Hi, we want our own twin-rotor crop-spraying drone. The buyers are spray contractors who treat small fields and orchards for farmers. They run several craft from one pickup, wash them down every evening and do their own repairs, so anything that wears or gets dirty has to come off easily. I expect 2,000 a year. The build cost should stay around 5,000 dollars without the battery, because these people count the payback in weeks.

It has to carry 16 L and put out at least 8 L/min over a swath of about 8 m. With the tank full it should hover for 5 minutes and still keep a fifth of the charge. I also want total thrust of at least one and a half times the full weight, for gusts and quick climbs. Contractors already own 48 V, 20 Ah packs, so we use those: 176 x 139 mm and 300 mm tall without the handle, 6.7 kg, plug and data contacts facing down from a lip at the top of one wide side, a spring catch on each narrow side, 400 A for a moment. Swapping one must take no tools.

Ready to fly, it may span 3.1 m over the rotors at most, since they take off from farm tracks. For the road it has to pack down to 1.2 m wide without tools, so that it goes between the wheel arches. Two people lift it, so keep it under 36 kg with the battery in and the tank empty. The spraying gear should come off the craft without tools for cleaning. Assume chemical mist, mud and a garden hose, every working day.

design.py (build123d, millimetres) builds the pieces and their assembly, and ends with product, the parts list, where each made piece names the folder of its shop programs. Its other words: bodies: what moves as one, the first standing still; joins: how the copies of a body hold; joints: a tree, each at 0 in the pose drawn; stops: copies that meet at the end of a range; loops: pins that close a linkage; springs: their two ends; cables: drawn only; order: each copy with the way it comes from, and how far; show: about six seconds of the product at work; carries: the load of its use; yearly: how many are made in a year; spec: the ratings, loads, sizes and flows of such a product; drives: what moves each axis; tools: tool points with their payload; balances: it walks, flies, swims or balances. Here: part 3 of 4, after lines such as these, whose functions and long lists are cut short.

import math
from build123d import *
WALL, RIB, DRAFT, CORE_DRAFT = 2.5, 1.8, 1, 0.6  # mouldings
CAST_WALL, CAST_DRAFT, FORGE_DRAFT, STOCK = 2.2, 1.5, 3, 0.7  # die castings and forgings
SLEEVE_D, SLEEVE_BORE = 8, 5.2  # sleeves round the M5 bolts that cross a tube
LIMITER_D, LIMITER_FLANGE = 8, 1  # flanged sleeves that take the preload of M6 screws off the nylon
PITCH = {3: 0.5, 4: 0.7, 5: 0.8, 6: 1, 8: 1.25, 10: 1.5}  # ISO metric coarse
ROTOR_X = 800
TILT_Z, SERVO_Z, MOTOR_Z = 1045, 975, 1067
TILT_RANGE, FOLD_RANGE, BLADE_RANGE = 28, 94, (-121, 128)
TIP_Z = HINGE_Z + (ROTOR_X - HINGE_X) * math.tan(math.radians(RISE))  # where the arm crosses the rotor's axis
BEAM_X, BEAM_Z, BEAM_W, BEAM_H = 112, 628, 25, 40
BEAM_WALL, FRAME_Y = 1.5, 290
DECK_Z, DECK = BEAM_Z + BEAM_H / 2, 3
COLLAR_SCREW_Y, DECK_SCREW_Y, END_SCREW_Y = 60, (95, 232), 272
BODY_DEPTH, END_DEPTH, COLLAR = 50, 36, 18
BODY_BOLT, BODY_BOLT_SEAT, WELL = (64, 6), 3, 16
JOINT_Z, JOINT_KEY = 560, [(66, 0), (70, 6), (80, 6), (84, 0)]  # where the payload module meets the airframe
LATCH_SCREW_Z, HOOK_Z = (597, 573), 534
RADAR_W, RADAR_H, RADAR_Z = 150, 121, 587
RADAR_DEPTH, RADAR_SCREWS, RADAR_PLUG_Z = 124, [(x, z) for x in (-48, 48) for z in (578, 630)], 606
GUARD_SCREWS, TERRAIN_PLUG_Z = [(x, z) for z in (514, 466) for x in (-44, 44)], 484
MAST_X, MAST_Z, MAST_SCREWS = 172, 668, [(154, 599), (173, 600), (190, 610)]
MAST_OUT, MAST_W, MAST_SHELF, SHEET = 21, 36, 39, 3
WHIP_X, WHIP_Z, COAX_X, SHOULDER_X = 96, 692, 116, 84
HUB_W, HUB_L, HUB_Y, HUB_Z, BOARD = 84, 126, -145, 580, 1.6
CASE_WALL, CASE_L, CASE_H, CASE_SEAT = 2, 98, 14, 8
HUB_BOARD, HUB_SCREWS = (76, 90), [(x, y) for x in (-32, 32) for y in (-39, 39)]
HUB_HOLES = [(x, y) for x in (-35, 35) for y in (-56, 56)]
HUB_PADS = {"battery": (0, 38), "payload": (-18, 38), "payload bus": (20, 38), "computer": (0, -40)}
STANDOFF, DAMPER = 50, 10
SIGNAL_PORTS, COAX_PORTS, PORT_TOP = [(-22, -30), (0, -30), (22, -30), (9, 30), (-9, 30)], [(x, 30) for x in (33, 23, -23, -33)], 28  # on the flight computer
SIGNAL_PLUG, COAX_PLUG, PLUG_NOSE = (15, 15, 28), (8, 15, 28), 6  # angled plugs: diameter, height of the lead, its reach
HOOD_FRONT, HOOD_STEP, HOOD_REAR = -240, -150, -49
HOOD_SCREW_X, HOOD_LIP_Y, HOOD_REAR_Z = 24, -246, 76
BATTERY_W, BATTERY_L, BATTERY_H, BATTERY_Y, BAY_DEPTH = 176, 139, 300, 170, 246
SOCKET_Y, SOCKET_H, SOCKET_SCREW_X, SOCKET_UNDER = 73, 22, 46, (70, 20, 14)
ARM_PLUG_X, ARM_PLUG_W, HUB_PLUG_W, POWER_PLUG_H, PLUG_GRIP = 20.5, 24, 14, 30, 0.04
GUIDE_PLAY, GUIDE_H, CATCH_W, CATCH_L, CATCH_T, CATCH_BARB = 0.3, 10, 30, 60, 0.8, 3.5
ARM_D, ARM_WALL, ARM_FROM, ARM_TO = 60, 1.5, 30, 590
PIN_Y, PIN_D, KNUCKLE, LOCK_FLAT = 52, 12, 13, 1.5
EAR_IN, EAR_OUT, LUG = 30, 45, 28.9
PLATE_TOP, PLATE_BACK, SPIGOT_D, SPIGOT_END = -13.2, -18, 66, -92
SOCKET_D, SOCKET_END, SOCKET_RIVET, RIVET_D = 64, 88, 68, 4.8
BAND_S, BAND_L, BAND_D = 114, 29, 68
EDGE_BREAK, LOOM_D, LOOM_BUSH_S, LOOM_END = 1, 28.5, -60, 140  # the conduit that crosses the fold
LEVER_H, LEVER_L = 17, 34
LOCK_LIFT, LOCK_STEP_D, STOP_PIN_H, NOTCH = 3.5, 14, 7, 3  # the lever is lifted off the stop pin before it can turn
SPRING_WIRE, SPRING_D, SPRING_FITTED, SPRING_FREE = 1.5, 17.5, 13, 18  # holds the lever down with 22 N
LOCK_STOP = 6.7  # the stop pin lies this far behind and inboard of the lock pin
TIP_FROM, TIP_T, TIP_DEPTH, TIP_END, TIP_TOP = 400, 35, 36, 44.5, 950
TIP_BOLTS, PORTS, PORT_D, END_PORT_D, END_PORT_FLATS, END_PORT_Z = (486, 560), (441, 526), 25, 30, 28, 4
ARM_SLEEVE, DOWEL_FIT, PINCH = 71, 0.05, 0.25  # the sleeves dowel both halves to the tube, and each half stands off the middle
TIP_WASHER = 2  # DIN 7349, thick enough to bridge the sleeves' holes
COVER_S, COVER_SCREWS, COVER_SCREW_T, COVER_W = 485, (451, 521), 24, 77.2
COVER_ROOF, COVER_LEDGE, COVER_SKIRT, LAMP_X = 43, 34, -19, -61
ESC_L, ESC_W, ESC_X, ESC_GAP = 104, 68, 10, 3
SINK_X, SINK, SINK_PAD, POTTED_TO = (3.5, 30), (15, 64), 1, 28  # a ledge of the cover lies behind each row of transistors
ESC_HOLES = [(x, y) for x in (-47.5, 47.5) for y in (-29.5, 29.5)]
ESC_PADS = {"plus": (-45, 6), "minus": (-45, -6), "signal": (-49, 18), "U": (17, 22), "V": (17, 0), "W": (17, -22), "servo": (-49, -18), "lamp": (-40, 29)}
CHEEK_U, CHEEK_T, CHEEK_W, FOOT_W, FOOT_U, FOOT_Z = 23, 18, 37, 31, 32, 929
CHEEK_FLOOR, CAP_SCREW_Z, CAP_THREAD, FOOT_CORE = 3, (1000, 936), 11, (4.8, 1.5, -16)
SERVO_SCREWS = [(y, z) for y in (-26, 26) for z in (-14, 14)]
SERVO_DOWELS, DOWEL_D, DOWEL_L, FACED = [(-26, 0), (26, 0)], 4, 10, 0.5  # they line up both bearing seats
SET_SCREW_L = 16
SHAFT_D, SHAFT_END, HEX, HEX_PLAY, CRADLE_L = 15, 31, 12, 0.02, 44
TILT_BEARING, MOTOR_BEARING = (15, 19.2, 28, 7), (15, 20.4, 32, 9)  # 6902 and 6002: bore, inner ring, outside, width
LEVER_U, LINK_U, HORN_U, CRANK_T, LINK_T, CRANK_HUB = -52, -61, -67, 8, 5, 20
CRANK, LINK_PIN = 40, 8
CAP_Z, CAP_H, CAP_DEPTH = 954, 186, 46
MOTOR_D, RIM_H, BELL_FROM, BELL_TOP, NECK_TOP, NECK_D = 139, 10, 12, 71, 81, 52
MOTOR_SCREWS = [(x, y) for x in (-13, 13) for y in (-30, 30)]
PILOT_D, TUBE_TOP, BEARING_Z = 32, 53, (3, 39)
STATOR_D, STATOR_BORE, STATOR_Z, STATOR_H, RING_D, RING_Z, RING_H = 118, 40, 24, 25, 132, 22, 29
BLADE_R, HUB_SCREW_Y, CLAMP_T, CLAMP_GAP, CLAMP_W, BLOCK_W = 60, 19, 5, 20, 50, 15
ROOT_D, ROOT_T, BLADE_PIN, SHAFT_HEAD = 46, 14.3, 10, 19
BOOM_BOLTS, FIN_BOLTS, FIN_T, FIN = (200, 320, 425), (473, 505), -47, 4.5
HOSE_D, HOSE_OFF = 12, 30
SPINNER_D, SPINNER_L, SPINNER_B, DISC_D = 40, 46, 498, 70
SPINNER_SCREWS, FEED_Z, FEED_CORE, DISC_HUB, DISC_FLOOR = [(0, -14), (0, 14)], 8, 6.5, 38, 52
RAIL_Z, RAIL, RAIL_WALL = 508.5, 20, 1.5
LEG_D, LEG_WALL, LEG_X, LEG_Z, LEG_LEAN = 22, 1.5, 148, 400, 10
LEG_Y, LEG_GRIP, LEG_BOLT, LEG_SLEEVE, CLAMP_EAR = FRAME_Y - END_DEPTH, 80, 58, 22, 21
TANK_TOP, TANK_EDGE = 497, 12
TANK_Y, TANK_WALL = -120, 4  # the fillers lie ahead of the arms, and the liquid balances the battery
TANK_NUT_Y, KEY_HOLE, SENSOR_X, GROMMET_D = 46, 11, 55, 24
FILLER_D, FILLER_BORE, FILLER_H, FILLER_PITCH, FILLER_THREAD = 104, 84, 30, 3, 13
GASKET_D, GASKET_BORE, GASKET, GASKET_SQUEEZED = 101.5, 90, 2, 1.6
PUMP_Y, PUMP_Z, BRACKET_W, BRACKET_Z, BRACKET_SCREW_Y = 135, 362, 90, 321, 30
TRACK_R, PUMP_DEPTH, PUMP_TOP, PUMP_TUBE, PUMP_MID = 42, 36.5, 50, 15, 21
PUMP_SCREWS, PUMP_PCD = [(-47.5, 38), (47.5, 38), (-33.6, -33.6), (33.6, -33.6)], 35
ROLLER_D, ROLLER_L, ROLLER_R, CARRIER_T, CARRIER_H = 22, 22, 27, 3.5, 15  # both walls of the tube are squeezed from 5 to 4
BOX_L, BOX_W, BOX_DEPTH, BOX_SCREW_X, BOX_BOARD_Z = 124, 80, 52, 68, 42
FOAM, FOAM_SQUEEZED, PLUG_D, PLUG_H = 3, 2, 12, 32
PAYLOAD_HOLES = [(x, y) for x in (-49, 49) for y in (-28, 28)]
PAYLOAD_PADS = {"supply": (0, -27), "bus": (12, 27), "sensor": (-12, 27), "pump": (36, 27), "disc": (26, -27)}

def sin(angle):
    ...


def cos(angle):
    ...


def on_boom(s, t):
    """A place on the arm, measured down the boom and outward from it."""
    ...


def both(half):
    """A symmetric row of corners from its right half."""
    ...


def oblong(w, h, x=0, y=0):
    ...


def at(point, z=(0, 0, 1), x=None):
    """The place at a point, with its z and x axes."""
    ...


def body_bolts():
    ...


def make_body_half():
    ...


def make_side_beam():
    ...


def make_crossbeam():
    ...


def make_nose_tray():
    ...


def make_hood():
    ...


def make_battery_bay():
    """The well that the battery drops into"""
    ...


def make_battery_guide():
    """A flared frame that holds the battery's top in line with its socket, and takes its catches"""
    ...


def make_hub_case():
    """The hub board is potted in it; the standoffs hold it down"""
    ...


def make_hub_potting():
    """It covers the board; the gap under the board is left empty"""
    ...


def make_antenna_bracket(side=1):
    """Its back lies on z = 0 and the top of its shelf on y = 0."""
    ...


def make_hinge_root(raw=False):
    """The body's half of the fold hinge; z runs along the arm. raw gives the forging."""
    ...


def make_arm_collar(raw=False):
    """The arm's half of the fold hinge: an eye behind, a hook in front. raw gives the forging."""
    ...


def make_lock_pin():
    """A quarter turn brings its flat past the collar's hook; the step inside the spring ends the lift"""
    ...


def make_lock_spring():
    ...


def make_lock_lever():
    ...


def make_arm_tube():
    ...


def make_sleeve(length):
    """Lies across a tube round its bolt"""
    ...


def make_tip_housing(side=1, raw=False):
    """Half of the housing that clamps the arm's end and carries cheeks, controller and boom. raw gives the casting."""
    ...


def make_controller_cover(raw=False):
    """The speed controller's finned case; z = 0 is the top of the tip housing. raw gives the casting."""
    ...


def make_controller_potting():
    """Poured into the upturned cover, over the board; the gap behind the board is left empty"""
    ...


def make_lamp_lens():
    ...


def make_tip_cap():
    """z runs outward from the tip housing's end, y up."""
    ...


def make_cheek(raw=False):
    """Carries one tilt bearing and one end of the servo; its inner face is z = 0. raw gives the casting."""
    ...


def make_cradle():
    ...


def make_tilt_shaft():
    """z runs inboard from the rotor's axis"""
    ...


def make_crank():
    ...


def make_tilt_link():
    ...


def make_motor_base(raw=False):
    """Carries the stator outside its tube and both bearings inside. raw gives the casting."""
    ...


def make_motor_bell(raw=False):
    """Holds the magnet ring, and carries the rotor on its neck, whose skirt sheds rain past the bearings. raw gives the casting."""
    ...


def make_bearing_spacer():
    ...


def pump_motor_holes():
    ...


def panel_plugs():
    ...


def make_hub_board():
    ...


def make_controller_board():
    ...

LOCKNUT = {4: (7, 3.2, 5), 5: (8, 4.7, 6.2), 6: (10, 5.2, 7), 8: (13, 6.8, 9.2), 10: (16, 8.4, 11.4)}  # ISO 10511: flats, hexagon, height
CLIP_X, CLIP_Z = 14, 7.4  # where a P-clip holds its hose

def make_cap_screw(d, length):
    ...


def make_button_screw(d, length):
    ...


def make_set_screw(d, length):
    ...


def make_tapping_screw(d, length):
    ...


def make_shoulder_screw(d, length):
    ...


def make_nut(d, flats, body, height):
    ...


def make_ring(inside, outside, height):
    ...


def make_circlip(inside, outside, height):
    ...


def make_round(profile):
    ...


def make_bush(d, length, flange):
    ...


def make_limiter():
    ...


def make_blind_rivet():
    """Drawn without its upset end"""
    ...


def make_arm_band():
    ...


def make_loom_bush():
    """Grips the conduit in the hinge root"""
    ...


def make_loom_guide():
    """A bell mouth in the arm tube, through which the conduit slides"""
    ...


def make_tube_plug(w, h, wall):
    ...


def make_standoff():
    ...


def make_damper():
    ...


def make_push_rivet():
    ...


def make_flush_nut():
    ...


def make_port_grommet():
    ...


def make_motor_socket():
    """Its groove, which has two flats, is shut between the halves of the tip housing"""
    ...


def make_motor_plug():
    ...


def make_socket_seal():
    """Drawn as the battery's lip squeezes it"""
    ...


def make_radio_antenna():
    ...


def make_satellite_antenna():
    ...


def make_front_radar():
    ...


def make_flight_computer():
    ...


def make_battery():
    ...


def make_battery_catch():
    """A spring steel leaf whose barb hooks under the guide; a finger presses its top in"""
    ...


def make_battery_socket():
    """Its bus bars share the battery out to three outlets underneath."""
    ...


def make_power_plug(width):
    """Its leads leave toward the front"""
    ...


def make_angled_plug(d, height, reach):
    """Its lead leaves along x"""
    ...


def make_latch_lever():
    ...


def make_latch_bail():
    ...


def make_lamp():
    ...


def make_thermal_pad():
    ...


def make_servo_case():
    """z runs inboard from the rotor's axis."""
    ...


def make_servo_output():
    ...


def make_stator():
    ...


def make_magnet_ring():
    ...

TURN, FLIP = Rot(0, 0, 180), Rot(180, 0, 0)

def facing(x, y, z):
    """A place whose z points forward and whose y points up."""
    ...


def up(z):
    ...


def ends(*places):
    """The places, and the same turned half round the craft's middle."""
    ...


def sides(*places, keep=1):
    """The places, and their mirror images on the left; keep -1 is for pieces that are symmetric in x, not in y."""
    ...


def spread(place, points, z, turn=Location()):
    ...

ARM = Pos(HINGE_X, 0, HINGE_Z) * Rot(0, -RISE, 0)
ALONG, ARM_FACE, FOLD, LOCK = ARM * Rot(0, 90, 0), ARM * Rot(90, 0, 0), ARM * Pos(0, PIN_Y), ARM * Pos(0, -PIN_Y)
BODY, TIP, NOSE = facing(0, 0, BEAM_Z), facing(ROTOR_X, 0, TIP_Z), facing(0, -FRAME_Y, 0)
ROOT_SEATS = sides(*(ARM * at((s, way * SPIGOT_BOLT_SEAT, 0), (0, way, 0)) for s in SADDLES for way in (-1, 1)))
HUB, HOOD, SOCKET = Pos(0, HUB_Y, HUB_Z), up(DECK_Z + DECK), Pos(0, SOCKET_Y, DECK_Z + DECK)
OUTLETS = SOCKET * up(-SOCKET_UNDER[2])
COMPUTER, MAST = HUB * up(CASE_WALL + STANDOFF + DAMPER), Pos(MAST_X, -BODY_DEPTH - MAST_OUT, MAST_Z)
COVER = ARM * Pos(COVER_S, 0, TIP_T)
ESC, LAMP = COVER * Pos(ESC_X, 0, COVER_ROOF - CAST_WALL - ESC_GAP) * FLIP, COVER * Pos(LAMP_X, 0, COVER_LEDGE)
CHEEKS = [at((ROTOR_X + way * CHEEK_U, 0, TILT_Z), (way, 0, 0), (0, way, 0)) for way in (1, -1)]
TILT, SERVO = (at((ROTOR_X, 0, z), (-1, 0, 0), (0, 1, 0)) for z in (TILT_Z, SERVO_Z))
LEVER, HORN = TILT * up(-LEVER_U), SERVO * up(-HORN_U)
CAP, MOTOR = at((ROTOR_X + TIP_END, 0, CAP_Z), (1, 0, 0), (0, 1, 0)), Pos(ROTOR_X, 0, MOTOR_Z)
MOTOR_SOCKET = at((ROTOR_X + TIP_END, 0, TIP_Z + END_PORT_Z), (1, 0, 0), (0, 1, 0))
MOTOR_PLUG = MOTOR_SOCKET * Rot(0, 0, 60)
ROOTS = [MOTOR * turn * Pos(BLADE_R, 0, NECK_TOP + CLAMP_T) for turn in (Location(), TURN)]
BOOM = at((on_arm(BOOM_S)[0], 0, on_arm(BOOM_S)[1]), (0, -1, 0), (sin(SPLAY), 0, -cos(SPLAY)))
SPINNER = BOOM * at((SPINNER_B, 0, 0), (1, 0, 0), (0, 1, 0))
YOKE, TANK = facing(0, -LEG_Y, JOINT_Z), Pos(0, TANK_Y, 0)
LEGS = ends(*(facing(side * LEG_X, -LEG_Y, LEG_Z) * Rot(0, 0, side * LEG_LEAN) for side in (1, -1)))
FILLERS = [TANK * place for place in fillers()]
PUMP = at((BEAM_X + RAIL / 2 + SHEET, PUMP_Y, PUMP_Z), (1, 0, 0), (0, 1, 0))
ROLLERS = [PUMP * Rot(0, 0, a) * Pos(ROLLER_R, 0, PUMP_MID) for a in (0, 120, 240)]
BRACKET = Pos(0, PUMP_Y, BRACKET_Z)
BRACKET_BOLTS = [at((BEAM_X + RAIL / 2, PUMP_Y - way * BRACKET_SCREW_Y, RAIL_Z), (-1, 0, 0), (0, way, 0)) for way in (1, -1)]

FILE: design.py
BOX, PLUGS = BRACKET * up(-FOAM_SQUEEZED) * FLIP, panel_plugs()
PAYLOAD = BOX * up(BOX_BOARD_Z) * FLIP
LATCHES = ends(*spread(NOSE, both([(BEAM_X, JOINT_Z)]), 0))
BEAM_NUTS = [(Pos(x, -y, DECK_Z), wall) for x in (BEAM_X, -BEAM_X) for y, wall in ((COLLAR_SCREW_Y, 2.92), (END_SCREW_Y, 3.24))]
DECK_NUTS = ends(*(Pos(x, -y, DECK_Z) for x in (BEAM_X, -BEAM_X) for y in DECK_SCREW_Y))
RAIL_NUTS = ends(*(Pos(x, COLLAR / 2 - LEG_Y, RAIL_Z + RAIL / 2) for x in (BEAM_X, -BEAM_X)))
LEG_SEAT = math.sqrt((LEG_D / 2 - LEG_WALL) ** 2 - (SLEEVE_D / 2) ** 2)  # where a sleeve meets the leg's bore
TANK_NUTS = both([(BEAM_X, -TANK_NUT_Y), (BEAM_X, TANK_NUT_Y)])


def bolted(name, places, head, nut, repeat=sides):
    """A bolt and its nut at each place, bearing at those heights."""
    return {f"{name} bolt": repeat(*(p * up(head) for p in places)), f"{name} nut": repeat(*(p * up(nut) * FLIP for p in places))}


def once(*places):
    return list(places)


PLACES = {
    "Body half": ends(BODY),
    **bolted("Body", spread(BODY, body_bolts(), 0), BODY_BOLT_SEAT + LIMITER_FLANGE, -BODY_BOLT_SEAT - LIMITER_FLANGE, once),
    "Root screw": [seat * up(LIMITER_FLANGE) for seat in ROOT_SEATS],
    "Body sleeve": [*ends(*spread(BODY, body_bolts(), BODY_BOLT_SEAT)), *ROOT_SEATS],
    "Side beam": sides(Pos(BEAM_X, 0, BEAM_Z)),
    "Beam nut": [*ends(*(nut for nut, _ in BEAM_NUTS)), *DECK_NUTS],
    "Beam screw": [*ends(*(nut * up(wall) for nut, wall in BEAM_NUTS)), *(nut * up(DECK) for nut in DECK_NUTS[:4])],
    "Beam plug": ends(*spread(NOSE, both([(BEAM_X, BEAM_Z)]), 0)),
    "Crossbeam": ends(facing(0, -LEG_Y, BEAM_Z)),
    "Nose tray": [up(DECK_Z)],
    "Battery bay": [up(DECK_Z)],
    "Battery guide": [up(DECK_Z + DECK)],
    "Guide screw": [nut * up(2 * DECK) for nut in DECK_NUTS[4:]],
    "Hood": [HOOD],
    "Hood screw": spread(HOOD, both([(HOOD_SCREW_X, HOOD_LIP_Y)]), WALL),
    "Hood rivet": [HOOD * at((x, HOOD_REAR - 0.3, HOOD_REAR_Z), (0, 1, 0)) for x in (HOOD_SCREW_X, -HOOD_SCREW_X)],
    "Board insert": spread(HUB, HUB_HOLES, 0),
    "Hub case": [HUB],
    "Hub board": [HUB * up(CASE_SEAT)],
    "Hub board screw": spread(HUB, HUB_SCREWS, CASE_SEAT + BOARD),
    "Hub potting": [HUB],
    "Standoff": spread(HUB, HUB_HOLES, CASE_WALL),
    "Damper": spread(HUB, HUB_HOLES, CASE_WALL + STANDOFF),
    "Flight computer": [COMPUTER],
    "Computer screw": spread(COMPUTER, HUB_HOLES, 3),
    "Signal plug": [COMPUTER * at((x, y, PORT_TOP), x=(0, y, 0)) for x, y in SIGNAL_PORTS],
    "Coax plug": [COMPUTER * at((x, y, PORT_TOP), x=(0, y, 0)) for x, y in COAX_PORTS],
    "Front radar": [NOSE * Pos(0, RADAR_Z)],
    "Radar screw": spread(NOSE, RADAR_SCREWS, -WALL, FLIP),
    "Radio antenna": sides(Pos(WHIP_X, 0, WHIP_Z)),
    "Antenna bracket right": [facing(MAST_X, -BODY_DEPTH, MAST_Z)],
    "Antenna bracket left": [facing(-MAST_X, -BODY_DEPTH, MAST_Z)],
    "Antenna screw": sides(*spread(facing(0, -BODY_DEPTH, 0), MAST_SCREWS, SHEET)),
    "Satellite antenna": sides(MAST),
    "Antenna nut": sides(MAST * up(-SHEET) * FLIP),
    "Battery socket": [SOCKET],
    "Socket screw": spread(SOCKET, both([(SOCKET_SCREW_X, 0)]), 3),
    "Socket seal": [SOCKET * up(SOCKET_H - FOAM_SQUEEZED)],
    "Arm plug": spread(OUTLETS, both([(ARM_PLUG_X, 0)]), 0),
    "Hub plug": [OUTLETS],
    "Battery": [Pos(0, BATTERY_Y, DECK_Z - BAY_DEPTH + WALL)],
    "Battery catch": sides(Pos(BATTERY_W / 2, BATTERY_Y, DECK_Z + DECK - CATCH_L)),
    "Latch lever": LATCHES,
    "Latch bail": LATCHES,
    "Latch screw": [latch * Pos(0, z - JOINT_Z, 2) for latch in LATCHES for z in LATCH_SCREW_Z],

    "Hinge root": sides(ALONG, keep=-1),
    "Arm collar": sides(ALONG, keep=-1),
    "Hinge bush": sides(FOLD * up(LUG), FOLD * up(-LUG) * FLIP),
    **bolted("Fold", [FOLD], -EAR_OUT, -EAR_OUT),
    "Stop pin": sides(LOCK * Pos(-LOCK_STOP, LOCK_STOP, EAR_OUT - 7)),
    "Lock pin": sides(LOCK),
    "Lock spring": sides(LOCK * up(-EAR_OUT - SPRING_FITTED)),
    "Lock lever": sides(LOCK * up(EAR_OUT)),
    "Lever screw": sides(LOCK * up(EAR_OUT + LEVER_H)),
    "Arm tube": sides(ARM),
    "Collar rivet": sides(*(ARM * at((SOCKET_RIVET, way * SOCKET_D / 2, 0), (0, way, 0)) for way in (-1, 1))),
    "Arm band": sides(ALONG * up(BAND_S)),
    "Loom bush": sides(ALONG * up(LOOM_BUSH_S)),
    "Loom guide": sides(ALONG * up(ARM_FROM)),
    "Arm sleeve": sides(*(ARM_FACE * Pos(s, 0, -ARM_SLEEVE / 2) for s in TIP_BOLTS)),
    "Tip housing A": ends(TIP),
    "Tip housing B": ends(TIP * Rot(0, 180, 0)),
    "Tip washer": sides(*(ARM * at((s, way * TIP_DEPTH, 0), (0, way, 0)) for s in TIP_BOLTS for way in (-1, 1))),
    **bolted("Tip", [ARM_FACE * Pos(s, 0) for s in TIP_BOLTS], TIP_DEPTH + TIP_WASHER, -TIP_DEPTH - TIP_WASHER),
    "Port grommet": sides(*(ARM * at((s, 0, way * TIP_T), (0, 0, way)) for s, way in ((PORTS[0], -1), (PORTS[0], 1), (PORTS[1], 1)))),
    "Motor socket": sides(MOTOR_SOCKET),
    "Motor plug": sides(MOTOR_PLUG),
    "Controller cover": sides(COVER),
    "Cover screw": sides(*(ARM * at((s, way * (COVER_W / 2 - 0.1), COVER_SCREW_T), (0, way, 0)) for s in COVER_SCREWS for way in (-1, 1))),
    "Controller board": sides(ESC),
    "Controller screw": sides(*spread(ESC, ESC_HOLES, BOARD)),
    "Thermal pad": sides(*(ESC * Pos(x, 0) * FLIP for x in SINK_X)),
    "Controller potting": sides(COVER),
    "Lamp": sides(LAMP),
    "Lamp lens": sides(LAMP),
    "Tip cap": sides(CAP, keep=-1),
    "Cap screw": sides(*spread(CAP, [(0, z - CAP_Z) for z in CAP_SCREW_Z], WALL)),

    "Cheek": sides(*CHEEKS, keep=-1),
    "Foot washer": sides(*(at((ROTOR_X + u, way * TIP_DEPTH, FOOT_Z), (0, way, 0)) for u in (FOOT_U, -FOOT_U) for way in (-1, 1))),
    "Foot screw": sides(*(at((ROTOR_X + u, way * (TIP_DEPTH + 2), FOOT_Z), (0, way, 0)) for u in (FOOT_U, -FOOT_U) for way in (-1, 1))),
    "Tilt bearing outer": sides(*CHEEKS),
    "Tilt bearing inner": sides(*CHEEKS),
    "Shim": sides(CHEEKS[1] * up(-1)),
    "Tilt spring": sides(CHEEKS[0] * up(-1)),
    "Servo case": sides(SERVO),
    "Servo output": sides(SERVO),
    "Servo screw": sides(*(cheek * Pos(y, SERVO_Z - TILT_Z + z, CHEEK_FLOOR) for cheek in CHEEKS for y, z in SERVO_SCREWS)),
    "Servo dowel": sides(*(cheek * Pos(y, SERVO_Z - TILT_Z + z, CHEEK_FLOOR - DOWEL_L) for cheek in CHEEKS for y, z in SERVO_DOWELS)),
    "Cradle": sides(Pos(ROTOR_X, 0, TILT_Z)),
    "Tilt shaft": sides(TILT),
    "Cradle pin": sides(facing(ROTOR_X, 13, TILT_Z)),
    "Cradle screw": sides(Pos(ROTOR_X, 0, TILT_Z - SHAFT_D / 2 - SET_SCREW_L) * FLIP),
    "Crank": sides(LEVER, HORN),
    "Crank washer": sides(LEVER * up(CRANK_T), HORN * up(CRANK_T)),
    "Crank screw": sides(LEVER * up(CRANK_T + 1.2), HORN * up(CRANK_T + 1.2)),
    "Tilt link": sides(at((ROTOR_X + LINK_U, CRANK, (TILT_Z + SERVO_Z) / 2), (-1, 0, 0), (0, 0, 1))),
    "Link bush": sides(TILT * Pos(CRANK, 0, -LINK_U) * FLIP, SERVO * Pos(CRANK, 0, LINK_T - LINK_U)),
    "Link screw": sides(LEVER * Pos(CRANK, 0, CRANK_T), HORN * Pos(CRANK, 0) * FLIP),
    "Link nut": sides(LEVER * Pos(CRANK, 0) * FLIP, HORN * Pos(CRANK, 0, CRANK_T)),

    "Motor base": sides(MOTOR),
    "Motor screw": sides(*spread(MOTOR, MOTOR_SCREWS, -6, FLIP)),
    "Motor bearing outer": sides(*(MOTOR * up(z) for z in BEARING_Z)),
    "Motor bearing inner": sides(*(MOTOR * up(z) for z in BEARING_Z)),
    "Bearing spacer": sides(MOTOR * up(BEARING_Z[0] + MOTOR_BEARING[3])),
    "Bore circlip": sides(MOTOR * up(BEARING_Z[1] + MOTOR_BEARING[3])),
    "Shaft circlip": sides(MOTOR * up(BEARING_Z[0] - 1)),
    "Stator": sides(MOTOR * up(STATOR_Z)),
    "Magnet ring": sides(MOTOR * up(RING_Z)),
    "Motor bell": sides(MOTOR),
    "Motor shaft": sides(MOTOR),
    "Lower clamp": sides(MOTOR * up(NECK_TOP)),
    "Hub block": sides(MOTOR * up(NECK_TOP + CLAMP_T)),
    "Upper clamp": sides(MOTOR * up(NECK_TOP + CLAMP_T + CLAMP_GAP)),
    "Hub screw": sides(*spread(MOTOR, [(0, HUB_SCREW_Y), (0, -HUB_SCREW_Y)], NECK_TOP + 2 * CLAMP_T + CLAMP_GAP)),
    **bolted("Blade", [root * up(CLAMP_GAP + CLAMP_T) * FLIP for root in ROOTS], 0, 0),
    "Blade washer": sides(*(root * up(z) for z in (0, 2 + ROOT_T) for root in ROOTS)),
    "Blade spring": sides(*(root * up((CLAMP_GAP + ROOT_T + 4) / 2) * turn for turn in (FLIP, Location()) for root in ROOTS)),  # each is pressed by 0.3
    "Blade right": [root * up(2 + ROOT_T / 2) for root in ROOTS],
    "Blade left": [TURN * root * up(2 + ROOT_T / 2) for root in ROOTS],

    "Boom shell A": ends(BOOM),
    "Boom shell B": ends(BOOM * Rot(0, 180, 0)),
    **bolted("Fin", spread(BOOM, [on_boom(s, FIN_T) for s in FIN_BOLTS], 0), FIN + WALL, -FIN - WALL),
    **bolted("Boom", [BOOM * Pos(b, 0) for b in BOOM_BOLTS], WALL, -WALL),
    "Disc motor": sides(SPINNER),
    "Disc motor shaft": sides(SPINNER),
    "Feed cap": sides(SPINNER),
    "Feed screw": sides(*spread(SPINNER, SPINNER_SCREWS, 2)),
    "Hose elbow": sides(SPINNER),
    "Disc": sides(SPINNER),
    "Disc screw": sides(SPINNER * up(DISC_FLOOR + 2)),

    "Leg yoke": ends(YOKE),
    "Leg frame right": [Location()],
    "Leg frame left": [Location()],
    "Leg clamp": [leg * Pos(0, -4) * FLIP for leg in LEGS],
    **bolted("Clamp", [leg * Pos(x, -4) for leg in LEGS for x in (CLAMP_EAR, -CLAMP_EAR)], 4, -4.5, once),
    "Leg sleeve": [leg * Pos(0, LEG_BOLT, LEG_SEAT) * FLIP for leg in LEGS],
    **bolted("Leg", [leg * Pos(0, LEG_BOLT) for leg in LEGS], 14, LEG_SEAT - LEG_SLEEVE, once),
    "Payload rail right": [Pos(BEAM_X, 0, RAIL_Z)],
    "Payload rail left": [Pos(-BEAM_X, 0, RAIL_Z)],
    "Rail nut": RAIL_NUTS,
    "Rail screw": [nut * up(3.08) for nut in RAIL_NUTS],
    "Rail plug": ends(*spread(NOSE, both([(BEAM_X, RAIL_Z)]), 0)),
    "Nose bracket": [NOSE * Pos(0, JOINT_Z)],
    "Terrain radar": [NOSE * Pos(0, JOINT_Z, DECK)],
    "Guard screw": [*spread(NOSE, GUARD_SCREWS[:2], -WALL, FLIP), *spread(NOSE, GUARD_SCREWS[2:], 0, FLIP)],
    "Tank": [TANK],
    "Tank nut": spread(TANK, TANK_NUTS, TANK_TOP),
    "Tank screw": spread(TANK, TANK_NUTS, RAIL_Z - RAIL / 2 + RAIL_WALL),
    "Tank grommet": spread(TANK, [(0, 0), (SENSOR_X, 0)], TANK_TOP),
    "Suction lance": [TANK * up(TANK_TOP)],
    "Level sensor": [TANK * Pos(SENSOR_X, 0, TANK_TOP)],
    "Filler neck": FILLERS,
    "Strainer": FILLERS,
    "Cap gasket": FILLERS,
    "Tank cap": [filler * up(GASKET_SQUEEZED) for filler in FILLERS],
    "Vent valve": [filler * up(GASKET_SQUEEZED) for filler in FILLERS],
    "Pump bracket": [BRACKET],
    **bolted("Bracket", BRACKET_BOLTS, RAIL_WALL, -SHEET - 2),
    "Hose clip": sides(*(bolt * up(-SHEET) * FLIP for bolt in BRACKET_BOLTS)),
    "Panel plug": spread(BRACKET, PLUGS, SHEET),
    "Plug nut": spread(BRACKET, PLUGS, 0, FLIP),
    "Pump motor": sides(PUMP * up(-SHEET)),
    "Pump shaft": sides(PUMP * up(-SHEET)),
    "Pump housing": sides(PUMP, keep=-1),
    "Pump screw": sides(*spread(PUMP, pump_motor_holes(), 3)),
    "Roller carrier": sides(PUMP * up(PUMP_MID - CARRIER_H), PUMP * up(PUMP_MID + CARRIER_H) * FLIP),
    "Roller": sides(*ROLLERS),
    "Roller pin": sides(*(roller * up(1 - CARRIER_H) for roller in ROLLERS)),
    "Pump tube": sides(PUMP * up(PUMP_MID), keep=-1),
    "Pump cover": sides(PUMP * up(PUMP_DEPTH), keep=-1),
    "Pump cover screw": sides(*spread(PUMP, PUMP_SCREWS, PUMP_DEPTH + WALL)),
    "Box seal": [BRACKET * FLIP],
    "Payload box": [BOX],

    "Box screw": spread(BRACKET, both([(BOX_SCREW_X, 0)]), SHEET),
    "Payload board": [PAYLOAD],
    "Payload screw": spread(PAYLOAD, PAYLOAD_HOLES, BOARD),
}


def copies(name, piece):
    return [place * piece for place in PLACES[name]]


# Words for the product's data

BLACK, RED, DEEP_RED, PALE = "#262627 plastic", "#f0201c plastic", "#c8201e plastic", "#c4c4c4 plastic"
ANODISED, PAINTED, BLACKENED = "#242426 anodised", "#2c2c2e paint", "blackened steel"
LATCH = "toggle latch 85 x 52, flat bail, 1000 N"
TILT_SERVO = "brushless servo with driver, 48 V 150 W peak, steel gears 250:1, 12 N m, 25 N m peak, absolute encoder, IP67"
ROTOR_MOTOR = "frameless brushless outrunner motor 118 x 25, 70 KV, 48 V 4 kW, 7 kW peak, coated windings"
DISC_MOTOR = "brushless motor 40 mm with driver, 48 V 300 W, 16000 rpm, IP67"
PUMP_MOTOR = "brushless planetary gear motor 42 mm with driver, 48 V 50 W, 14:1, 420 rpm, 0.8 N m, IP67"
FLUSH_RIVET_NUT = "blind rivet nut M5, countersunk, sheet 0.5-3, as set"
POTTING = "two-part silicone potting resin, poured"
BLADE = "folding propeller blade for a 47 inch rotor, {}, foam-cored carbon and epoxy, bushed root 10 x 14.3, sold in balanced pairs"
BATTERY = "hard-cased smart lithium battery pack 13S 48 V 20 Ah 960 Wh, 400 A peak, with power and data plug, catches, switch, precharge, fuse, protection, charge gauge and thermistor"
ELBOW_THREAD = {"male": True, "d": 8, "pitch": PITCH[8], "from": [8 - HOSE_OFF, 0, FEED_Z], "to": [22 - HOSE_OFF, 0, FEED_Z]}
SIDES = {"right": 1, "left": -1}
X, Z, DOWN = (1, 0, 0), (0, 0, 1), (0, 0, -1)


def made(folder, material, finish, **more):
    return {"folder": folder, "material": material, "finish": finish, **more}


def bought(name, material, finish, grams, **more):
    return {"bought": name, "material": material, "finish": finish, "grams": grams, **more}


def fastener(name, finish=BLACKENED):
    """Every machine screw that has no lock nut carries a locking patch, which its name leaves out"""
    return {"bought": name, "material": "stainless steel", "finish": finish}


def thread(d, z0, z1, x=0, y=0, male=False):
    return {"male": male, "d": d, "pitch": PITCH.get(d, FILLER_PITCH), "from": [x, y, z0], "to": [x, y, z1]}


def spot(place, x=0, y=0, z=0):
    return list((place * Pos(x, y, z)).position)


def place_of(copy):
    name, _, number = copy.rpartition("-")
    return PLACES[name][int(number) - 1]


def way_of(copy, way=Z):
    """Where one of a copy's own directions points."""
    return list(Vector(spot(place_of(copy), *way)) - place_of(copy).position)


def named(name, side=None):
    """The copies of a piece: all, or those of one side."""
    names = [f"{name}-{k + 1}" for k in range(len(PLACES[name]))]
    return {None: names, "right": names[:len(names) // 2], "left": names[len(names) // 2:]}[side]


def one(name, side, k=0):
    return named(name, side)[k]


def every(side, *names):
    return [copy for name in names for copy in named(name, side)]


def lying(name, side):
    """The copies that lie on one side, of a piece that is placed end by end."""
    return [copy for copy in named(name) if place_of(copy).position.X * SIDES[side] > 0]


def joined(name, holder, how):
    """Joins each copy of a piece to its share of the holder's copies."""
    parts, holders = named(name), named(holder)
    return [[part, holders[k * len(holders) // len(parts)], how] for k, part in enumerate(parts)]


def bodies(side):
    crank = [[one(name, side, k) for name in ("Crank", "Crank washer", "Crank screw", "Link screw", "Link nut")] for k in (0, 1)]
    return {
        f"lock {side}": every(side, "Lock pin", "Lock lever", "Lever screw"),
        f"arm {side}": every(side, "Arm collar", "Hinge bush", "Arm tube", "Collar rivet", "Arm band", "Loom guide", "Arm sleeve", "Tip housing A", "Tip housing B",
                             "Tip bolt", "Tip washer", "Tip nut", "Port grommet", "Motor socket", "Motor plug", "Controller potting",
                             "Controller cover", "Cover screw", "Controller board", "Controller screw", "Thermal pad", "Lamp", "Lamp lens", "Tip cap", "Cap screw",
                             "Cheek", "Foot washer", "Foot screw", "Tilt bearing outer", "Servo case", "Servo screw", "Servo dowel", "Boom shell A", "Boom shell B",
                             "Fin bolt", "Fin nut", "Boom bolt", "Boom nut", "Disc motor", "Feed cap", "Feed screw", "Hose elbow"),
        f"horn {side}": [*every(side, "Servo output"), *crank[1]],
        f"link {side}": every(side, "Tilt link", "Link bush"),
        f"cradle {side}": [*every(side, "Cradle", "Tilt shaft", "Cradle pin", "Cradle screw", "Shim", "Tilt spring", "Tilt bearing inner", "Motor base", "Motor screw", "Motor bearing outer",
                                  "Bearing spacer", "Bore circlip", "Stator"), *crank[0]],
        f"rotor {side}": every(side, "Motor bell", "Magnet ring", "Motor shaft", "Motor bearing inner", "Shaft circlip", "Lower clamp", "Hub block", "Upper clamp",
                               "Hub screw", "Blade bolt", "Blade nut", "Blade washer", "Blade spring"),
        **{f"blade {side} {k}": [f"Blade {side}-{k}"] for k in (1, 2)},
        f"disc {side}": every(side, "Disc motor shaft", "Disc", "Disc screw"),
        f"cap {side}": every(side, "Tank cap", "Cap gasket", "Vent valve"),
        f"pump {side}": every(side, "Pump shaft", "Roller carrier", "Roller pin"),
        **{f"roller {side} {k + 1}": [copy] for k, copy in enumerate(named("Roller", side))},
    }


def joints(side):
    def hinge(name, on, moves, copy, sense=1, **more):
        return {"name": name, "type": "hinge", "on": on, "moves": moves, "at": spot(place_of(copy)), "axis": way_of(copy, (0, 0, sense)), **more}

    hand, arm, swing = SIDES[side], f"arm {side}", [-TILT_RANGE, TILT_RANGE]
    return [
        hinge(f"lock {side}", "frame", f"lock {side}", one("Lock pin", side), type="turn-slide", range={"slide": [0, LOCK_LIFT], "turn": sorted([0, -90 * hand])},
              after={f"lock {side}.slide": LOCK_LIFT}, holds_by=[one("Lock lever", side), one("Stop pin", side)]),
        hinge(f"fold {side}", "frame", arm, one("Fold bolt", side), hand, range=[0, FOLD_RANGE], after={f"lock {side}.turn": -90 * hand}, holds_by=[one("Lock pin", side), one("Arm collar", side)]),
        hinge(f"tilt {side}", arm, f"cradle {side}", one("Tilt shaft", side), -hand, range=swing),
        # Servo and link swing as far as the tilt, through the parallelogram; the loop gives them their range
        hinge(f"servo {side}", arm, f"horn {side}", one("Servo output", side), -hand),
        hinge(f"link {side}", f"horn {side}", f"link {side}", one("Link screw", side, 1), hand),
        hinge(f"rotor {side}", f"cradle {side}", f"rotor {side}", one("Motor shaft", side), hand),
        *(hinge(f"blade {side} {k + 1}", f"rotor {side}", f"blade {side} {k + 1}", bolt, -1, range=sorted(hand * angle for angle in BLADE_RANGE),
                holds_by=[one("Blade washer", side, k + 2), f"Blade {side}-{k + 1}"]) for k, bolt in enumerate(named("Blade bolt", side))),
        hinge(f"disc {side}", arm, f"disc {side}", one("Disc", side), hand),
        hinge(f"cap {side}", "frame", f"cap {side}", one("Tank cap", side), type="screw", pitch=FILLER_PITCH, range=[0, 1800], comes_out=True, holds_by=[one("Cap gasket", side), one("Filler neck", side)]),
        hinge(f"pump {side}", "frame", f"pump {side}", one("Pump shaft", side), hand),
        *(hinge(f"roller {side} {k + 1}", f"pump {side}", f"roller {side} {k + 1}", copy) for k, copy in enumerate(named("Roller", side))),
    ]


def stops(side):
    lock = f"lock {side}"
    return [{"joint": joint, "at": end, "between": [one(moving, side), one(fixed, side)]} for joint, ends_, moving, fixed in (
        (f"fold {side}", (0, FOLD_RANGE), "Arm collar", "Hinge root"), (f"{lock}.turn", (0, -90 * SIDES[side]), "Lock lever", "Stop pin"),
        (f"{lock}.slide", (0,), "Lock lever", "Hinge root"), (f"{lock}.slide", (LOCK_LIFT,), "Lock pin", "Hinge root")) for end in ends_]


def drives(side):
    def drive(joint, fixed, moving, rated, peak, speed):
        return {"joint": f"{joint} {side}", "by": [one(fixed, side), one(moving, side)], "rated": rated, "peak": peak, "speed": speed, "brake": False}

    # The servo turns the tilt 1:1 through cranks and link; its drive is listed at the tilt
    # A rotor lifts 230 N at 1920 rpm and 14 N m, and 400 N at 2550 rpm and 25 N m. A pump gives 5 L/min at 400 rpm.
    return [drive("tilt", "Servo case", "Servo output", 12, 25, 200), drive("rotor", "Stator", "Magnet ring", 17, 26, 2550 * 6),
            drive("disc", "Disc motor", "Disc motor shaft", 0.18, 0.3, 16000 * 6), drive("pump", "Pump motor", "Pump shaft", 0.8, 2, 420 * 6)]


def cable(d, finish, *runs, hand=1):
    """A lead through runs (body, points) as they lie on the right; hand -1 lays it on the left."""
    stops = [(body, Vector(hand * p[0], p[1], p[2])) for body, points in runs for p in points]
    steps = [(b - a).normalized() for (_, a), (_, b) in zip(stops, stops[1:])]
    ways = [steps[0], *((a + b).normalized() for a, b in zip(steps, steps[1:])), steps[-1]]
    return {"d": d, "finish": finish, "through": [[body, list(point), list(way)] for (body, point), way in zip(stops, ways)]}


def plug_run(name):
    """From the payload board up through its panel plug."""
    return [spot(PAYLOAD, *PAYLOAD_PADS[name], BOARD), *(spot(BRACKET, *PAYLOAD_PADS[name], SHEET + z) for z in (PLUG_H - 8, PLUG_H + 6))]


def computer_run(port):
    """From an angled plug on the flight computer, over its end and down."""
    (x, y), (_, height, reach) = port, SIGNAL_PLUG
    return [spot(COMPUTER, x, math.copysign(abs(y) + reach + 16 * sin(a), y), PORT_TOP + height - 16 + 16 * cos(a)) for a in (0, 30, 60, 90)]


def body_cables():
    def hub_run(name):
        return [spot(HUB, *HUB_PADS[name], z) for z in (CASE_SEAT + BOARD, CASE_H + 6)]

    outlet = spot(OUTLETS, 0, 1 - SOCKET_UNDER[1] / 2, 9 - POWER_PLUG_H)
    return [
        cable(7, "black rubber", ("frame", [outlet, (0, 40, 617), (0, -20, 622), (0, -83, 624), (0, -100, 617), *hub_run("battery")[::-1]])),
        cable(5, "black rubber", ("frame", [*hub_run("computer"), (0, -194, 618), (0, -214, 636), *computer_run(SIGNAL_PORTS[1])[::-1]])),
        cable(4, "black rubber", ("frame", [(0, -270, RADAR_PLUG_Z), (6, -240, RADAR_PLUG_Z), (10, -224, RADAR_PLUG_Z + 5), (17, -216, 632), *computer_run(SIGNAL_PORTS[2])[::-1]])),
        cable(4, "black rubber", ("frame", [(0, -275, TERRAIN_PLUG_Z), (-4, -247, 495), (-10, -245, 580), (-10, -226, RADAR_PLUG_Z), (-17, -216, 632), *computer_run(SIGNAL_PORTS[0])[::-1]])),
        cable(7, "black rubber", ("frame", [*hub_run("payload"), (-17, -100, 614), (-16, -80, 620), (-16, -40, 620), (-34, -6, 608), (-60, 9, 594), (-86, 10, 577), (-84, 26, 542), (-58, 62, 495), (-16, 76, 415),
                                            *plug_run("supply")[::-1]])),
        cable(4, "black rubber", ("frame", [*hub_run("payload bus"), (19, -100, 614), (16, -80, 620), (16, -40, 620), (34, -6, 608), (60, 9, 594), (86, 10, 577), (84, 26, 542), (58, 62, 495), (14, 76, 405),
                                            (12, PUMP_Y + 4, 386), *plug_run("bus")[::-1]])),
        cable(3, "black rubber", ("frame", [(SENSOR_X, TANK_Y, TANK_TOP + 9), (50, TANK_Y + 20, 522), (24, 0, 505), (0, 62, 412), (-10, PUMP_Y + 4, 390), *plug_run("sensor")[::-1]])),
    ]


def side_cables(side):
    def along(*points):
        return [spot(ARM, *p) for p in points]

    def down(*points):
        return [spot(BOOM, *p) for p in points]

    def lead(d, finish, *runs):
        return cable(d, finish, *runs, hand=hand)

    def lay(s, r, angle):
        return s, r * cos(angle), r * sin(angle)

    def root(y, t):
        return along((SPIGOT_END + 6, y, t - 6), (LOOM_BUSH_S, y, t), (-25, y, t))

    def slack(y, t):
        """On through the conduit, then two loose turns in the tube, which pay out 90 when the arm folds."""
        angle = math.degrees(math.atan2(t, y))
        return along((ARM_FROM, y, t), (LOOM_END, y, t), *(lay(LOOM_END + 14 + 14 * k, min(10 + 4 * k, 20), angle + 45 * k) for k in range(1, 16)), lay(380, 15, angle))

    def socket(name):
        x, y = ESC_PADS[name]
        return COVER_S + ESC_X + x, -y * hand, TIP_T + COVER_ROOF - CAST_WALL - ESC_GAP - BOARD

    def to_cap(s, y, t):
        """Down the outer port and along the tube to the back of the motor's socket."""
        return [*along((s, y * 0.85, 34), (552, y, t), (ARM_TO, y, t)), (ROTOR_X + TIP_END - 18, y, TIP_Z + END_PORT_Z + t - 11)]

    arm, hand = f"arm {side}", SIDES[side]
    inlet, outlet = (spot(PUMP, x, PUMP_TOP + 17.4, PUMP_MID) for x in (-31.7, 31.7))
    clips = [[spot(up(z) * clip, CLIP_X, 0, CLIP_Z) for z in (-9, 0, 9)] for clip in PLACES["Hose clip"]]
    return [
        lead(LOOM_D, "black plastic", ("frame", along((LOOM_BUSH_S - 6, 0, 0), (-25, 0, 0))), (arm, along((ARM_FROM, 0, 0), (LOOM_END, 0, 0)))),
        *(lead(6.5, finish, ("frame", [spot(OUTLETS, x, 1 - SOCKET_UNDER[1] / 2, 9 - POWER_PLUG_H), (x, 42, 616), (x + 14, 12 + y, 610), (70, y, 600), (BEAM_X - 4, y, 597), (BEAM_X + 18, y, 602), *root(y, 4.6)]),
               (arm, [*slack(y, 4.6), *along((420, y, 10), (PORTS[0] + 2, y, 33), socket(pole))]))
          for finish, pole, y in (("red rubber", "plus", -5.6 * hand), ("black rubber", "minus", 5.6 * hand)) for x in [ARM_PLUG_X + y]),
        lead(5, "black rubber", ("frame", [*computer_run(SIGNAL_PORTS[3]), (9, -70, 648), (10, -54, 633), (30, -24, 622), (70, -2, 608), (BEAM_X - 4, 0, 599), (BEAM_X + 17, 0, 603), *root(0, 8)]),
             (arm, [*slack(0, 8), *along((416, 0, 15), (PORTS[0] - 5, -3 * hand, 33), socket("signal"))])),
        *(lead(6.5, "black rubber", (arm, [*along(socket(phase)), *to_cap(PORTS[1] + 1, y, 14)])) for phase, y in zip("UVW", (-7 * hand, 0, 7 * hand))),
        *(lead(6.5, "black rubber", (arm, [spot(MOTOR_PLUG, 22, -y, 25), (ROTOR_X + 68, y + 19, 940), (ROTOR_X + 67, y + 18, 1008)]),
               (f"cradle {side}", [(ROTOR_X + 57, y, MOTOR_Z - 4), (ROTOR_X + 53, y, MOTOR_Z + STATOR_Z - 6)])) for y in (-7, 0, 7)),
        lead(4, "black rubber", (arm, [*along(socket("servo"), (449, 18 * hand, 54), (464, 16 * hand, 46), (503, 5 * hand, 45)), *to_cap(PORTS[1] - 7, 3.5 * hand, 7.5)])),
        lead(4, "black rubber", (arm, [spot(MOTOR_PLUG, 22, 0, 16), (ROTOR_X + 58, 15, 945), (ROTOR_X + 44, 4, SERVO_Z - 3), (ROTOR_X + CHEEK_U, 0, SERVO_Z)])),
        lead(2, "black rubber", (arm, along(socket("lamp"), (PORTS[0] + 10, -27 * hand, 54), (COVER_S + LAMP_X + 3, -14 * hand, 48), (COVER_S + LAMP_X, 0, TIP_T + COVER_LEDGE - 10)))),
        lead(HOSE_D, "#e6e6e2 rubber", ("frame", [(26, TANK_Y, TANK_TOP + 17), (75, TANK_Y + 4, 520), (130, TANK_Y + 55, 532), (144, 20, 552), (138, 82, 556), *clips[0][::-1], (inlet[0], inlet[1] + 2, 452), inlet])),
        lead(HOSE_D, "#e6e6e2 rubber", ("frame", [outlet, (outlet[0], outlet[1] - 2, 452), *clips[1], (121, 114, 554), (114, 62, 548), (116, 18, 553), (126, 1, 580), *root(0, -5)]),
             (arm, [*slack(0, -5), *along((402, 0, -7), (424, 0, -11)), *down((38, -1.5), (90, -12), (140, -27), (185, -HOSE_OFF), (415, -HOSE_OFF), (SPINNER_B + FEED_Z - 22, -HOSE_OFF))])),
        lead(5, "black rubber", ("frame", [*plug_run("disc"), (54, 78, 410), (88, 70, 515), (98, 30, 552), (104, 9, 576), (126, 11, 592), *root(8.5, -2)]),
             (arm, [*slack(8.5, -2), *along((405, 11, -6), (436, 8, -10)), *down((36, 7, -2), (90, 8), (200, 12), (320, 12), (425, 12), (SPINNER_B - SPINNER_L, 9))])),
        lead(4, "black rubber", ("frame", [*plug_run("pump"), (38, PUMP_Y + 26, 383), (52, PUMP_Y + 13, 397), spot(PUMP, 0, 21, -SHEET - 56)])),
        lead(5, "black rubber", ("frame", [(MAST_X - 9, -BODY_DEPTH - MAST_OUT + 8, 718), (140, -35, 720), (COAX_X + 4, -7, 712), (COAX_X, 0, WHIP_Z + 2), (COAX_X - 1, 0, WHIP_Z - 9), (100, -9, 665), (60, -22, 655),
                                           (30, -36, 635), (26, -56, 634), (31, -70, 650), *computer_run(COAX_PORTS[0])[::-1]])),
        lead(3, "black rubber", ("frame", [(WHIP_X, 0, WHIP_Z - 10), (88, -2, 670), (60, -12, 659), (22, -34, 637), (19, -56, 636), (22, -70, 650), *computer_run(COAX_PORTS[1])[::-1]])),
    ]


def put(name, side=None, way=Z, travel=40, pick=slice(None), mate=None):
    """A step for each copy, which comes along one of its own directions; mate is the other part of its unit."""
    return [{"put": [copy, *([copy.replace(name, mate)] if mate else [])], "from": way_of(copy, way), "travel": travel} for copy in named(name, side)[pick]]


def fasten(name, side=None, travel=50):
    return [*put(f"{name} bolt", side, travel=travel), *put(f"{name} nut", side, travel=50)]


def pour(name, side=None):
    return {"put": named(name, side), "in_place": "poured"}


def group(name, steps, way, travel):
    return [{"group": name, "steps": [{"put": steps[0]["put"]}, *steps[1:]]}, {"put": [f"@{name}"], "from": list(way), "travel": travel}]


FIRST, SECOND, FRONT = slice(0, 1), slice(1, 2), (0, -1, 0)


def tilt_steps(side):
    """Motor, cradle, cheeks, servo and linkage."""
    outboard, inboard = (SIDES[side], 0, 0), (-SIDES[side], 0, 0)
    return [
        *put("Motor base", side), *put("Motor bearing outer", side, travel=60, pick=FIRST, mate="Motor bearing inner"), *put("Bearing spacer", side, travel=50),
        *put("Motor bearing outer", side, pick=SECOND, mate="Motor bearing inner"), *put("Bore circlip", side), *put("Stator", side),
        *group(f"bell {side}", [*put("Motor bell", side), *put("Magnet ring", side, DOWN), *put("Motor shaft", side, travel=90)], Z, 70),
        *put("Shaft circlip", side, DOWN), *put("Cradle", side, DOWN), *put("Motor screw", side), *put("Tilt shaft", side, travel=110), *put("Cradle pin", side, travel=90),
        *put("Cradle screw", side), *put("Shim", side, travel=60), *put("Tilt spring", side, travel=60),
        *group(f"outer cheek {side}", [*put("Cheek", side, pick=FIRST), *put("Tilt bearing outer", side, DOWN, pick=FIRST, mate="Tilt bearing inner"),
                                       *group(f"servo {side}", [*put("Servo case", side, mate="Servo output"), *put("Servo dowel", side)], inboard, 40),
                                       *put("Servo screw", side, pick=slice(4))], outboard, 150),
        *group(f"inner cheek {side}", [*put("Cheek", side, pick=SECOND), *put("Tilt bearing outer", side, DOWN, pick=SECOND, mate="Tilt bearing inner")], inboard, 70),
        *put("Servo screw", side, pick=slice(4, 8)),
        *group(f"linkage {side}", [*put("Tilt link", side), *put("Link bush", side), *put("Crank", side, DOWN, pick=FIRST), *put("Crank", side, pick=SECOND),
                                   *put("Link screw", side), *put("Link nut", side)], inboard, 40),
        *put("Crank washer", side), *put("Crank screw", side),
    ]


def arm_steps(side):
    front, rear = "AB"[::SIDES[side]]
    return [
        *put("Arm tube", side), *put("Arm band", side, DOWN, 130), *put("Loom guide", side, DOWN), *put("Arm sleeve", side, travel=80), *put("Arm collar", side, DOWN, 80),
        *put("Collar rivet", side), *put("Hinge bush", side), *put(f"Tip housing {rear}", side),
        *group(f"tilt drive {side}", tilt_steps(side), FRONT, 110), {"put": named("Motor socket", side), "from": FRONT, "travel": 70}, *put(f"Tip housing {front}", side, travel=80),
        *put("Tip washer", side), *fasten("Tip", side, 95), *put("Foot washer", side), *put("Foot screw", side), *put("Port grommet", side),
        *group(f"controller {side}", [*put("Controller cover", side), *put("Lamp", side), *put("Lamp lens", side), *put("Thermal pad", side, DOWN, 70),
                                      *put("Controller board", side, travel=70), *put("Controller screw", side, travel=70), pour("Controller potting", side)], way_of(one("Controller cover", side)), 60),
        *put("Cover screw", side), *put("Motor plug", side), *put("Tip cap", side), *put("Cap screw", side, travel=65), *put(f"Boom shell {rear}", side),
        *group(f"atomiser {side}", [*put("Disc motor", side, mate="Disc motor shaft"), *put("Feed cap", side, travel=60), *put("Feed screw", side, travel=60),
                                    *put("Hose elbow", side, (-1, 0, 0)), *put("Disc", side), *put("Disc screw", side)], FRONT, 60),
        *put(f"Boom shell {front}", side), *fasten("Fin", side), *fasten("Boom", side),
    ]


def hinge_steps(side):
    return [*group(f"whole arm {side}", arm_steps(side), way_of(one("Arm collar", side)), 40), *fasten("Fold", side, 110), *put("Lock spring", side, DOWN),
            *put("Lock pin", side, DOWN, 110), *put("Stop pin", side), *put("Lock lever", side), *put("Lever screw", side)]


def rotor_steps(side):
    return [*group(f"propeller {side}", [*put("Lower clamp", side), *put("Blade washer", side, pick=slice(2)), *put(f"Blade {side}"), *put("Blade washer", side, pick=slice(2, 4)),
                                         *put("Blade spring", side, DOWN, pick=slice(2)), *put("Blade spring", side, pick=slice(2, 4)),
                                         *put("Hub block", side), *put("Upper clamp", side), *fasten("Blade", side)], Z, 40), *put("Hub screw", side, travel=50)]


def pump_steps(side):
    return [*put("Pump motor", side, DOWN, mate="Pump shaft"), *put("Pump housing", side), *put("Pump screw", side, travel=50),
            *group(f"pump rotor {side}", [*put("Roller carrier", side, pick=FIRST), *put("Roller pin", side), *put("Roller", side), *put("Roller carrier", side, DOWN, pick=SECOND)], (SIDES[side], 0, 0), 40),
            *put("Pump tube", side), *put("Pump cover", side), *put("Pump cover screw", side)]


def airframe_steps():
    return [
        {"put": ["Body half-2"]}, {"put": every(None, "Hinge root", "Radio antenna"), "from": FRONT, "travel": 80}, *put("Loom bush", travel=80), *put("Body half", travel=80, pick=FIRST),
        *put("Body sleeve", travel=60), *fasten("Body", travel=70), *put("Root screw", travel=50),
        *(step for side in SIDES for step in group(f"beam {side}", [*put("Side beam", side), {"put": lying("Beam nut", side), "from": Z, "travel": 20}], FRONT, 370)),
        *put("Nose tray", travel=130), *put("Battery bay", travel=300), *put("Battery guide"), *put("Guide screw"), *put("Crossbeam", pick=SECOND),
        *group("nose", [*put("Crossbeam", pick=FIRST), *put("Front radar"), *put("Radar screw", travel=50)], FRONT, 40), *put("Beam screw"), *put("Beam plug"),
        *put("Battery socket"), *put("Socket screw"), *put("Socket seal"), *put("Board insert", travel=170),
        *group("hub", [*put("Hub case"), *put("Hub board"), *put("Hub board screw"), pour("Hub potting")], Z, 170), *put("Hub plug", way=DOWN),
        *(step for name in ("Standoff", "Damper", "Flight computer", "Computer screw", "Signal plug", "Coax plug") for step in put(name, travel=170)),
        *put("Antenna bracket right"), *put("Antenna bracket left"), *put("Antenna screw"), *put("Satellite antenna"), *put("Antenna nut"),
    ]


def payload_steps():
    return [
        *put("Tank"), *put("Filler neck"), *put("Tank nut"), *put("Tank grommet"), *put("Suction lance", travel=400), *put("Level sensor", travel=330),
        *put("Payload rail right"), *put("Payload rail left"), *put("Rail nut"), *put("Tank screw"),
        *group("pumps", [*put("Pump bracket"), *put("Panel plug"), *put("Plug nut"), *put("Box seal"),
                         *group("payload hub", [*put("Payload box"), *put("Payload board"), *put("Payload screw")], DOWN, 30), *put("Box screw"),
                         *pump_steps("right"), *pump_steps("left")], DOWN, 40), *put("Bracket bolt", travel=50), *put("Hose clip"), *put("Bracket nut"),
        *group("front yoke", [*put("Leg yoke", pick=FIRST), *put("Nose bracket"), *put("Terrain radar", travel=90), *put("Guard screw", travel=50)], FRONT, 60),
        *put("Leg yoke", travel=60, pick=SECOND), *put("Rail screw"), *put("Rail plug"),
        *({"put": [f"Leg frame {side}-1"], "from": [hand * sin(LEG_LEAN), 0, -cos(LEG_LEAN)], "travel": 110} for side, hand in SIDES.items()),
        *put("Leg sleeve"), *put("Leg bolt", travel=60), *put("Leg nut", travel=30), *put("Leg clamp"), *fasten("Clamp"),
        *put("Strainer", travel=80),
        *(step for side in SIDES for step in group(f"whole cap {side}", [*put("Tank cap", side), *put("Cap gasket", side, DOWN), *put("Vent valve", side)], way_of(one("Tank cap", side)), 40)),
    ]


if __name__ == "__main__":
    assembly = Compound(children=[
        *copies("Body half", make_body_half()),  # Body half
        *copies("Body bolt", make_cap_screw(6, 16)),  # Body bolt
        *copies("Body nut", make_nut(6, *LOCKNUT[6])),  # Body nut
        *copies("Root screw", make_cap_screw(6, 12)),  # Root screw
        *copies("Body sleeve", make_limiter()),  # Body sleeve
        *copies("Side beam", make_side_beam()),  # Side beam
        *copies("Beam nut", make_flush_nut()),  # Beam nut
        *copies("Beam screw", make_button_screw(5, 12)),  # Beam screw
        *copies("Beam plug", make_tube_plug(BEAM_W, BEAM_H, BEAM_WALL)),  # Beam plug
        *copies("Crossbeam", make_crossbeam()),  # Crossbeam
        *copies("Nose tray", make_nose_tray()),  # Nose tray
        *copies("Battery bay", make_battery_bay()),  # Battery bay
        *copies("Battery guide", make_battery_guide()),  # Battery guide
        *copies("Guide screw", make_button_screw(5, 16)),  # Guide screw
        *copies("Hood", make_hood()),  # Hood
        *copies("Hood screw", make_tapping_screw(3.5, 9.5)),  # Hood screw
        *copies("Hood rivet", make_push_rivet()),  # Hood rivet
        *copies("Board insert", make_round(oblong(0.5, 8, 2.25, -4))),  # Board insert
        *copies("Hub case", make_hub_case()),  # Hub case
        *copies("Hub board", make_hub_board()),  # Hub board
        *copies("Hub board screw", make_tapping_screw(2.9, 6.5)),  # Hub board screw
        *copies("Hub potting", make_hub_potting()),  # Hub potting
        *copies("Standoff", make_standoff()),  # Standoff
        *copies("Damper", make_damper()),  # Damper
        *copies("Flight computer", make_flight_computer()),  # Flight computer
        *copies("Computer screw", make_button_screw(4, 8)),  # Computer screw
        *copies("Signal plug", make_angled_plug(*SIGNAL_PLUG)),  # Signal plug
        *copies("Coax plug", make_angled_plug(*COAX_PLUG)),  # Coax plug
        *copies("Front radar", make_front_radar()),  # Front radar
        *copies("Radar screw", make_button_screw(4, 10)),  # Radar screw
        *copies("Radio antenna", make_radio_antenna()),  # Radio antenna
        *copies("Antenna bracket right", make_antenna_bracket(1)),  # Antenna bracket right
        *copies("Antenna bracket left", make_antenna_bracket(-1)),  # Antenna bracket left
        *copies("Antenna screw", make_tapping_screw(4.8, 13)),  # Antenna screw
        *copies("Satellite antenna", make_satellite_antenna()),  # Satellite antenna
        *copies("Antenna nut", make_nut(6, *LOCKNUT[6])),  # Antenna nut
        *copies("Battery socket", make_battery_socket()),  # Battery socket
        *copies("Socket screw", make_tapping_screw(4.8, 13)),  # Socket screw
        *copies("Socket seal", make_socket_seal()),  # Socket seal
        *copies("Arm plug", make_power_plug(ARM_PLUG_W)),  # Arm plug
        *copies("Hub plug", make_power_plug(HUB_PLUG_W)),  # Hub plug
        *copies("Battery", make_battery()),  # Battery
        *copies("Battery catch", make_battery_catch()),  # Battery catch
        *copies("Latch lever", make_latch_lever()),  # Latch lever
        *copies("Latch bail", make_latch_bail()),  # Latch bail
        *copies("Latch screw", make_tapping_screw(4.8, 13)),  # Latch screw
        *copies("Hinge root", make_hinge_root()),  # Hinge root
        *copies("Arm collar", make_arm_collar()),  # Arm collar
        *copies("Hinge bush", make_bush(PIN_D, 12, 20)),  # Hinge bush
        *copies("Fold bolt", make_shoulder_screw(PIN_D, 2 * EAR_OUT)),  # Fold bolt
        *copies("Fold nut", make_nut(10, *LOCKNUT[10])),  # Fold nut
        *copies("Stop pin", make_ring(1.8, 3, 7 + STOP_PIN_H)),  # Stop pin
        *copies("Lock pin", make_lock_pin()),  # Lock pin
        *copies("Lock spring", make_lock_spring()),  # Lock spring
        *copies("Lock lever", make_lock_lever()),  # Lock lever
        *copies("Lever screw", make_button_screw(4, 10)),  # Lever screw
        *copies("Arm tube", make_arm_tube()),  # Arm tube
        *copies("Collar rivet", make_blind_rivet()),  # Collar rivet
        *copies("Arm band", make_arm_band()),  # Arm band
        *copies("Loom bush", make_loom_bush()),  # Loom bush
        *copies("Loom guide", make_loom_guide()),  # Loom guide
        *copies("Arm sleeve", make_sleeve(ARM_SLEEVE)),  # Arm sleeve
        *copies("Tip housing A", make_tip_housing(1)),  # Tip housing A
        *copies("Tip housing B", make_tip_housing(-1)),  # Tip housing B
        *copies("Tip washer", make_ring(5.3, 15, TIP_WASHER)),  # Tip washer
        *copies("Tip bolt", make_cap_screw(5, 85)),  # Tip bolt
        *copies("Tip nut", make_nut(5, *LOCKNUT[5])),  # Tip nut
        *copies("Port grommet", make_port_grommet()),  # Port grommet
        *copies("Motor socket", make_motor_socket()),  # Motor socket
        *copies("Motor plug", make_motor_plug()),  # Motor plug
        *copies("Controller cover", make_controller_cover()),  # Controller cover
        *copies("Cover screw", make_button_screw(4, 12)),  # Cover screw
        *copies("Controller board", make_controller_board()),  # Controller board
        *copies("Controller screw", make_button_screw(3, 6)),  # Controller screw
        *copies("Thermal pad", make_thermal_pad()),  # Thermal pad
        *copies("Controller potting", make_controller_potting()),  # Controller potting
        *copies("Lamp", make_lamp()),  # Lamp
        *copies("Lamp lens", make_lamp_lens()),  # Lamp lens
        *copies("Tip cap", make_tip_cap()),  # Tip cap
        *copies("Cap screw", make_button_screw(4, 12)),  # Cap screw
        *copies("Cheek", make_cheek()),  # Cheek
        *copies("Foot washer", make_ring(6.6, 22, 2)),  # Foot washer
        *copies("Foot screw", make_button_screw(6, 20)),  # Foot screw
        *copies("Tilt bearing outer", make_ring(TILT_BEARING[1] + 0.1, *TILT_BEARING[2:])),  # Tilt bearing outer
        *copies("Tilt bearing inner", make_ring(*TILT_BEARING[:2], TILT_BEARING[3])),  # Tilt bearing inner
        *copies("Shim", make_ring(15.1, 19, 1)),  # Shim
        *copies("Tilt spring", make_ring(15.3, 19, 1)),  # Tilt spring
        *copies("Servo case", make_servo_case()),  # Servo case
        *copies("Servo output", make_servo_output()),  # Servo output
        *copies("Servo screw", make_button_screw(4, 10)),  # Servo screw
        *copies("Servo dowel", make_round(oblong(DOWEL_D / 2, DOWEL_L, DOWEL_D / 4, DOWEL_L / 2))),  # Servo dowel
        *copies("Cradle", make_cradle()),  # Cradle
        *copies("Tilt shaft", make_tilt_shaft()),  # Tilt shaft
        *copies("Cradle pin", make_ring(3, 5, 26)),  # Cradle pin
        *copies("Cradle screw", make_set_screw(4, SET_SCREW_L)),  # Cradle screw
        *copies("Crank", make_crank()),  # Crank
        *copies("Crank washer", make_ring(5.3, 18, 1.2)),  # Crank washer
        *copies("Crank screw", make_button_screw(5, 10)),  # Crank screw
        *copies("Tilt link", make_tilt_link()),  # Tilt link
        *copies("Link bush", make_bush(LINK_PIN, 5.5, 15)),  # Link bush
        *copies("Link screw", make_shoulder_screw(LINK_PIN, 6.15)),  # Link screw
        *copies("Link nut", make_nut(6, 10, 3, 3)),  # Link nut
        *copies("Motor base", make_motor_base()),  # Motor base
        *copies("Motor screw", make_cap_screw(5, 16)),  # Motor screw
        *copies("Motor bearing outer", make_ring(MOTOR_BEARING[1] + 0.1, *MOTOR_BEARING[2:])),  # Motor bearing outer
        *copies("Motor bearing inner", make_ring(*MOTOR_BEARING[:2], MOTOR_BEARING[3])),  # Motor bearing inner
        *copies("Bearing spacer", make_bearing_spacer()),  # Bearing spacer
        *copies("Bore circlip", make_circlip(27.5, 33.6, 1.2)),  # Bore circlip
        *copies("Shaft circlip", make_circlip(14.3, 19, 1)),  # Shaft circlip
        *copies("Stator", make_stator()),  # Stator
        *copies("Magnet ring", make_magnet_ring()),  # Magnet ring
        *copies("Motor bell", make_motor_bell()),  # Motor bell
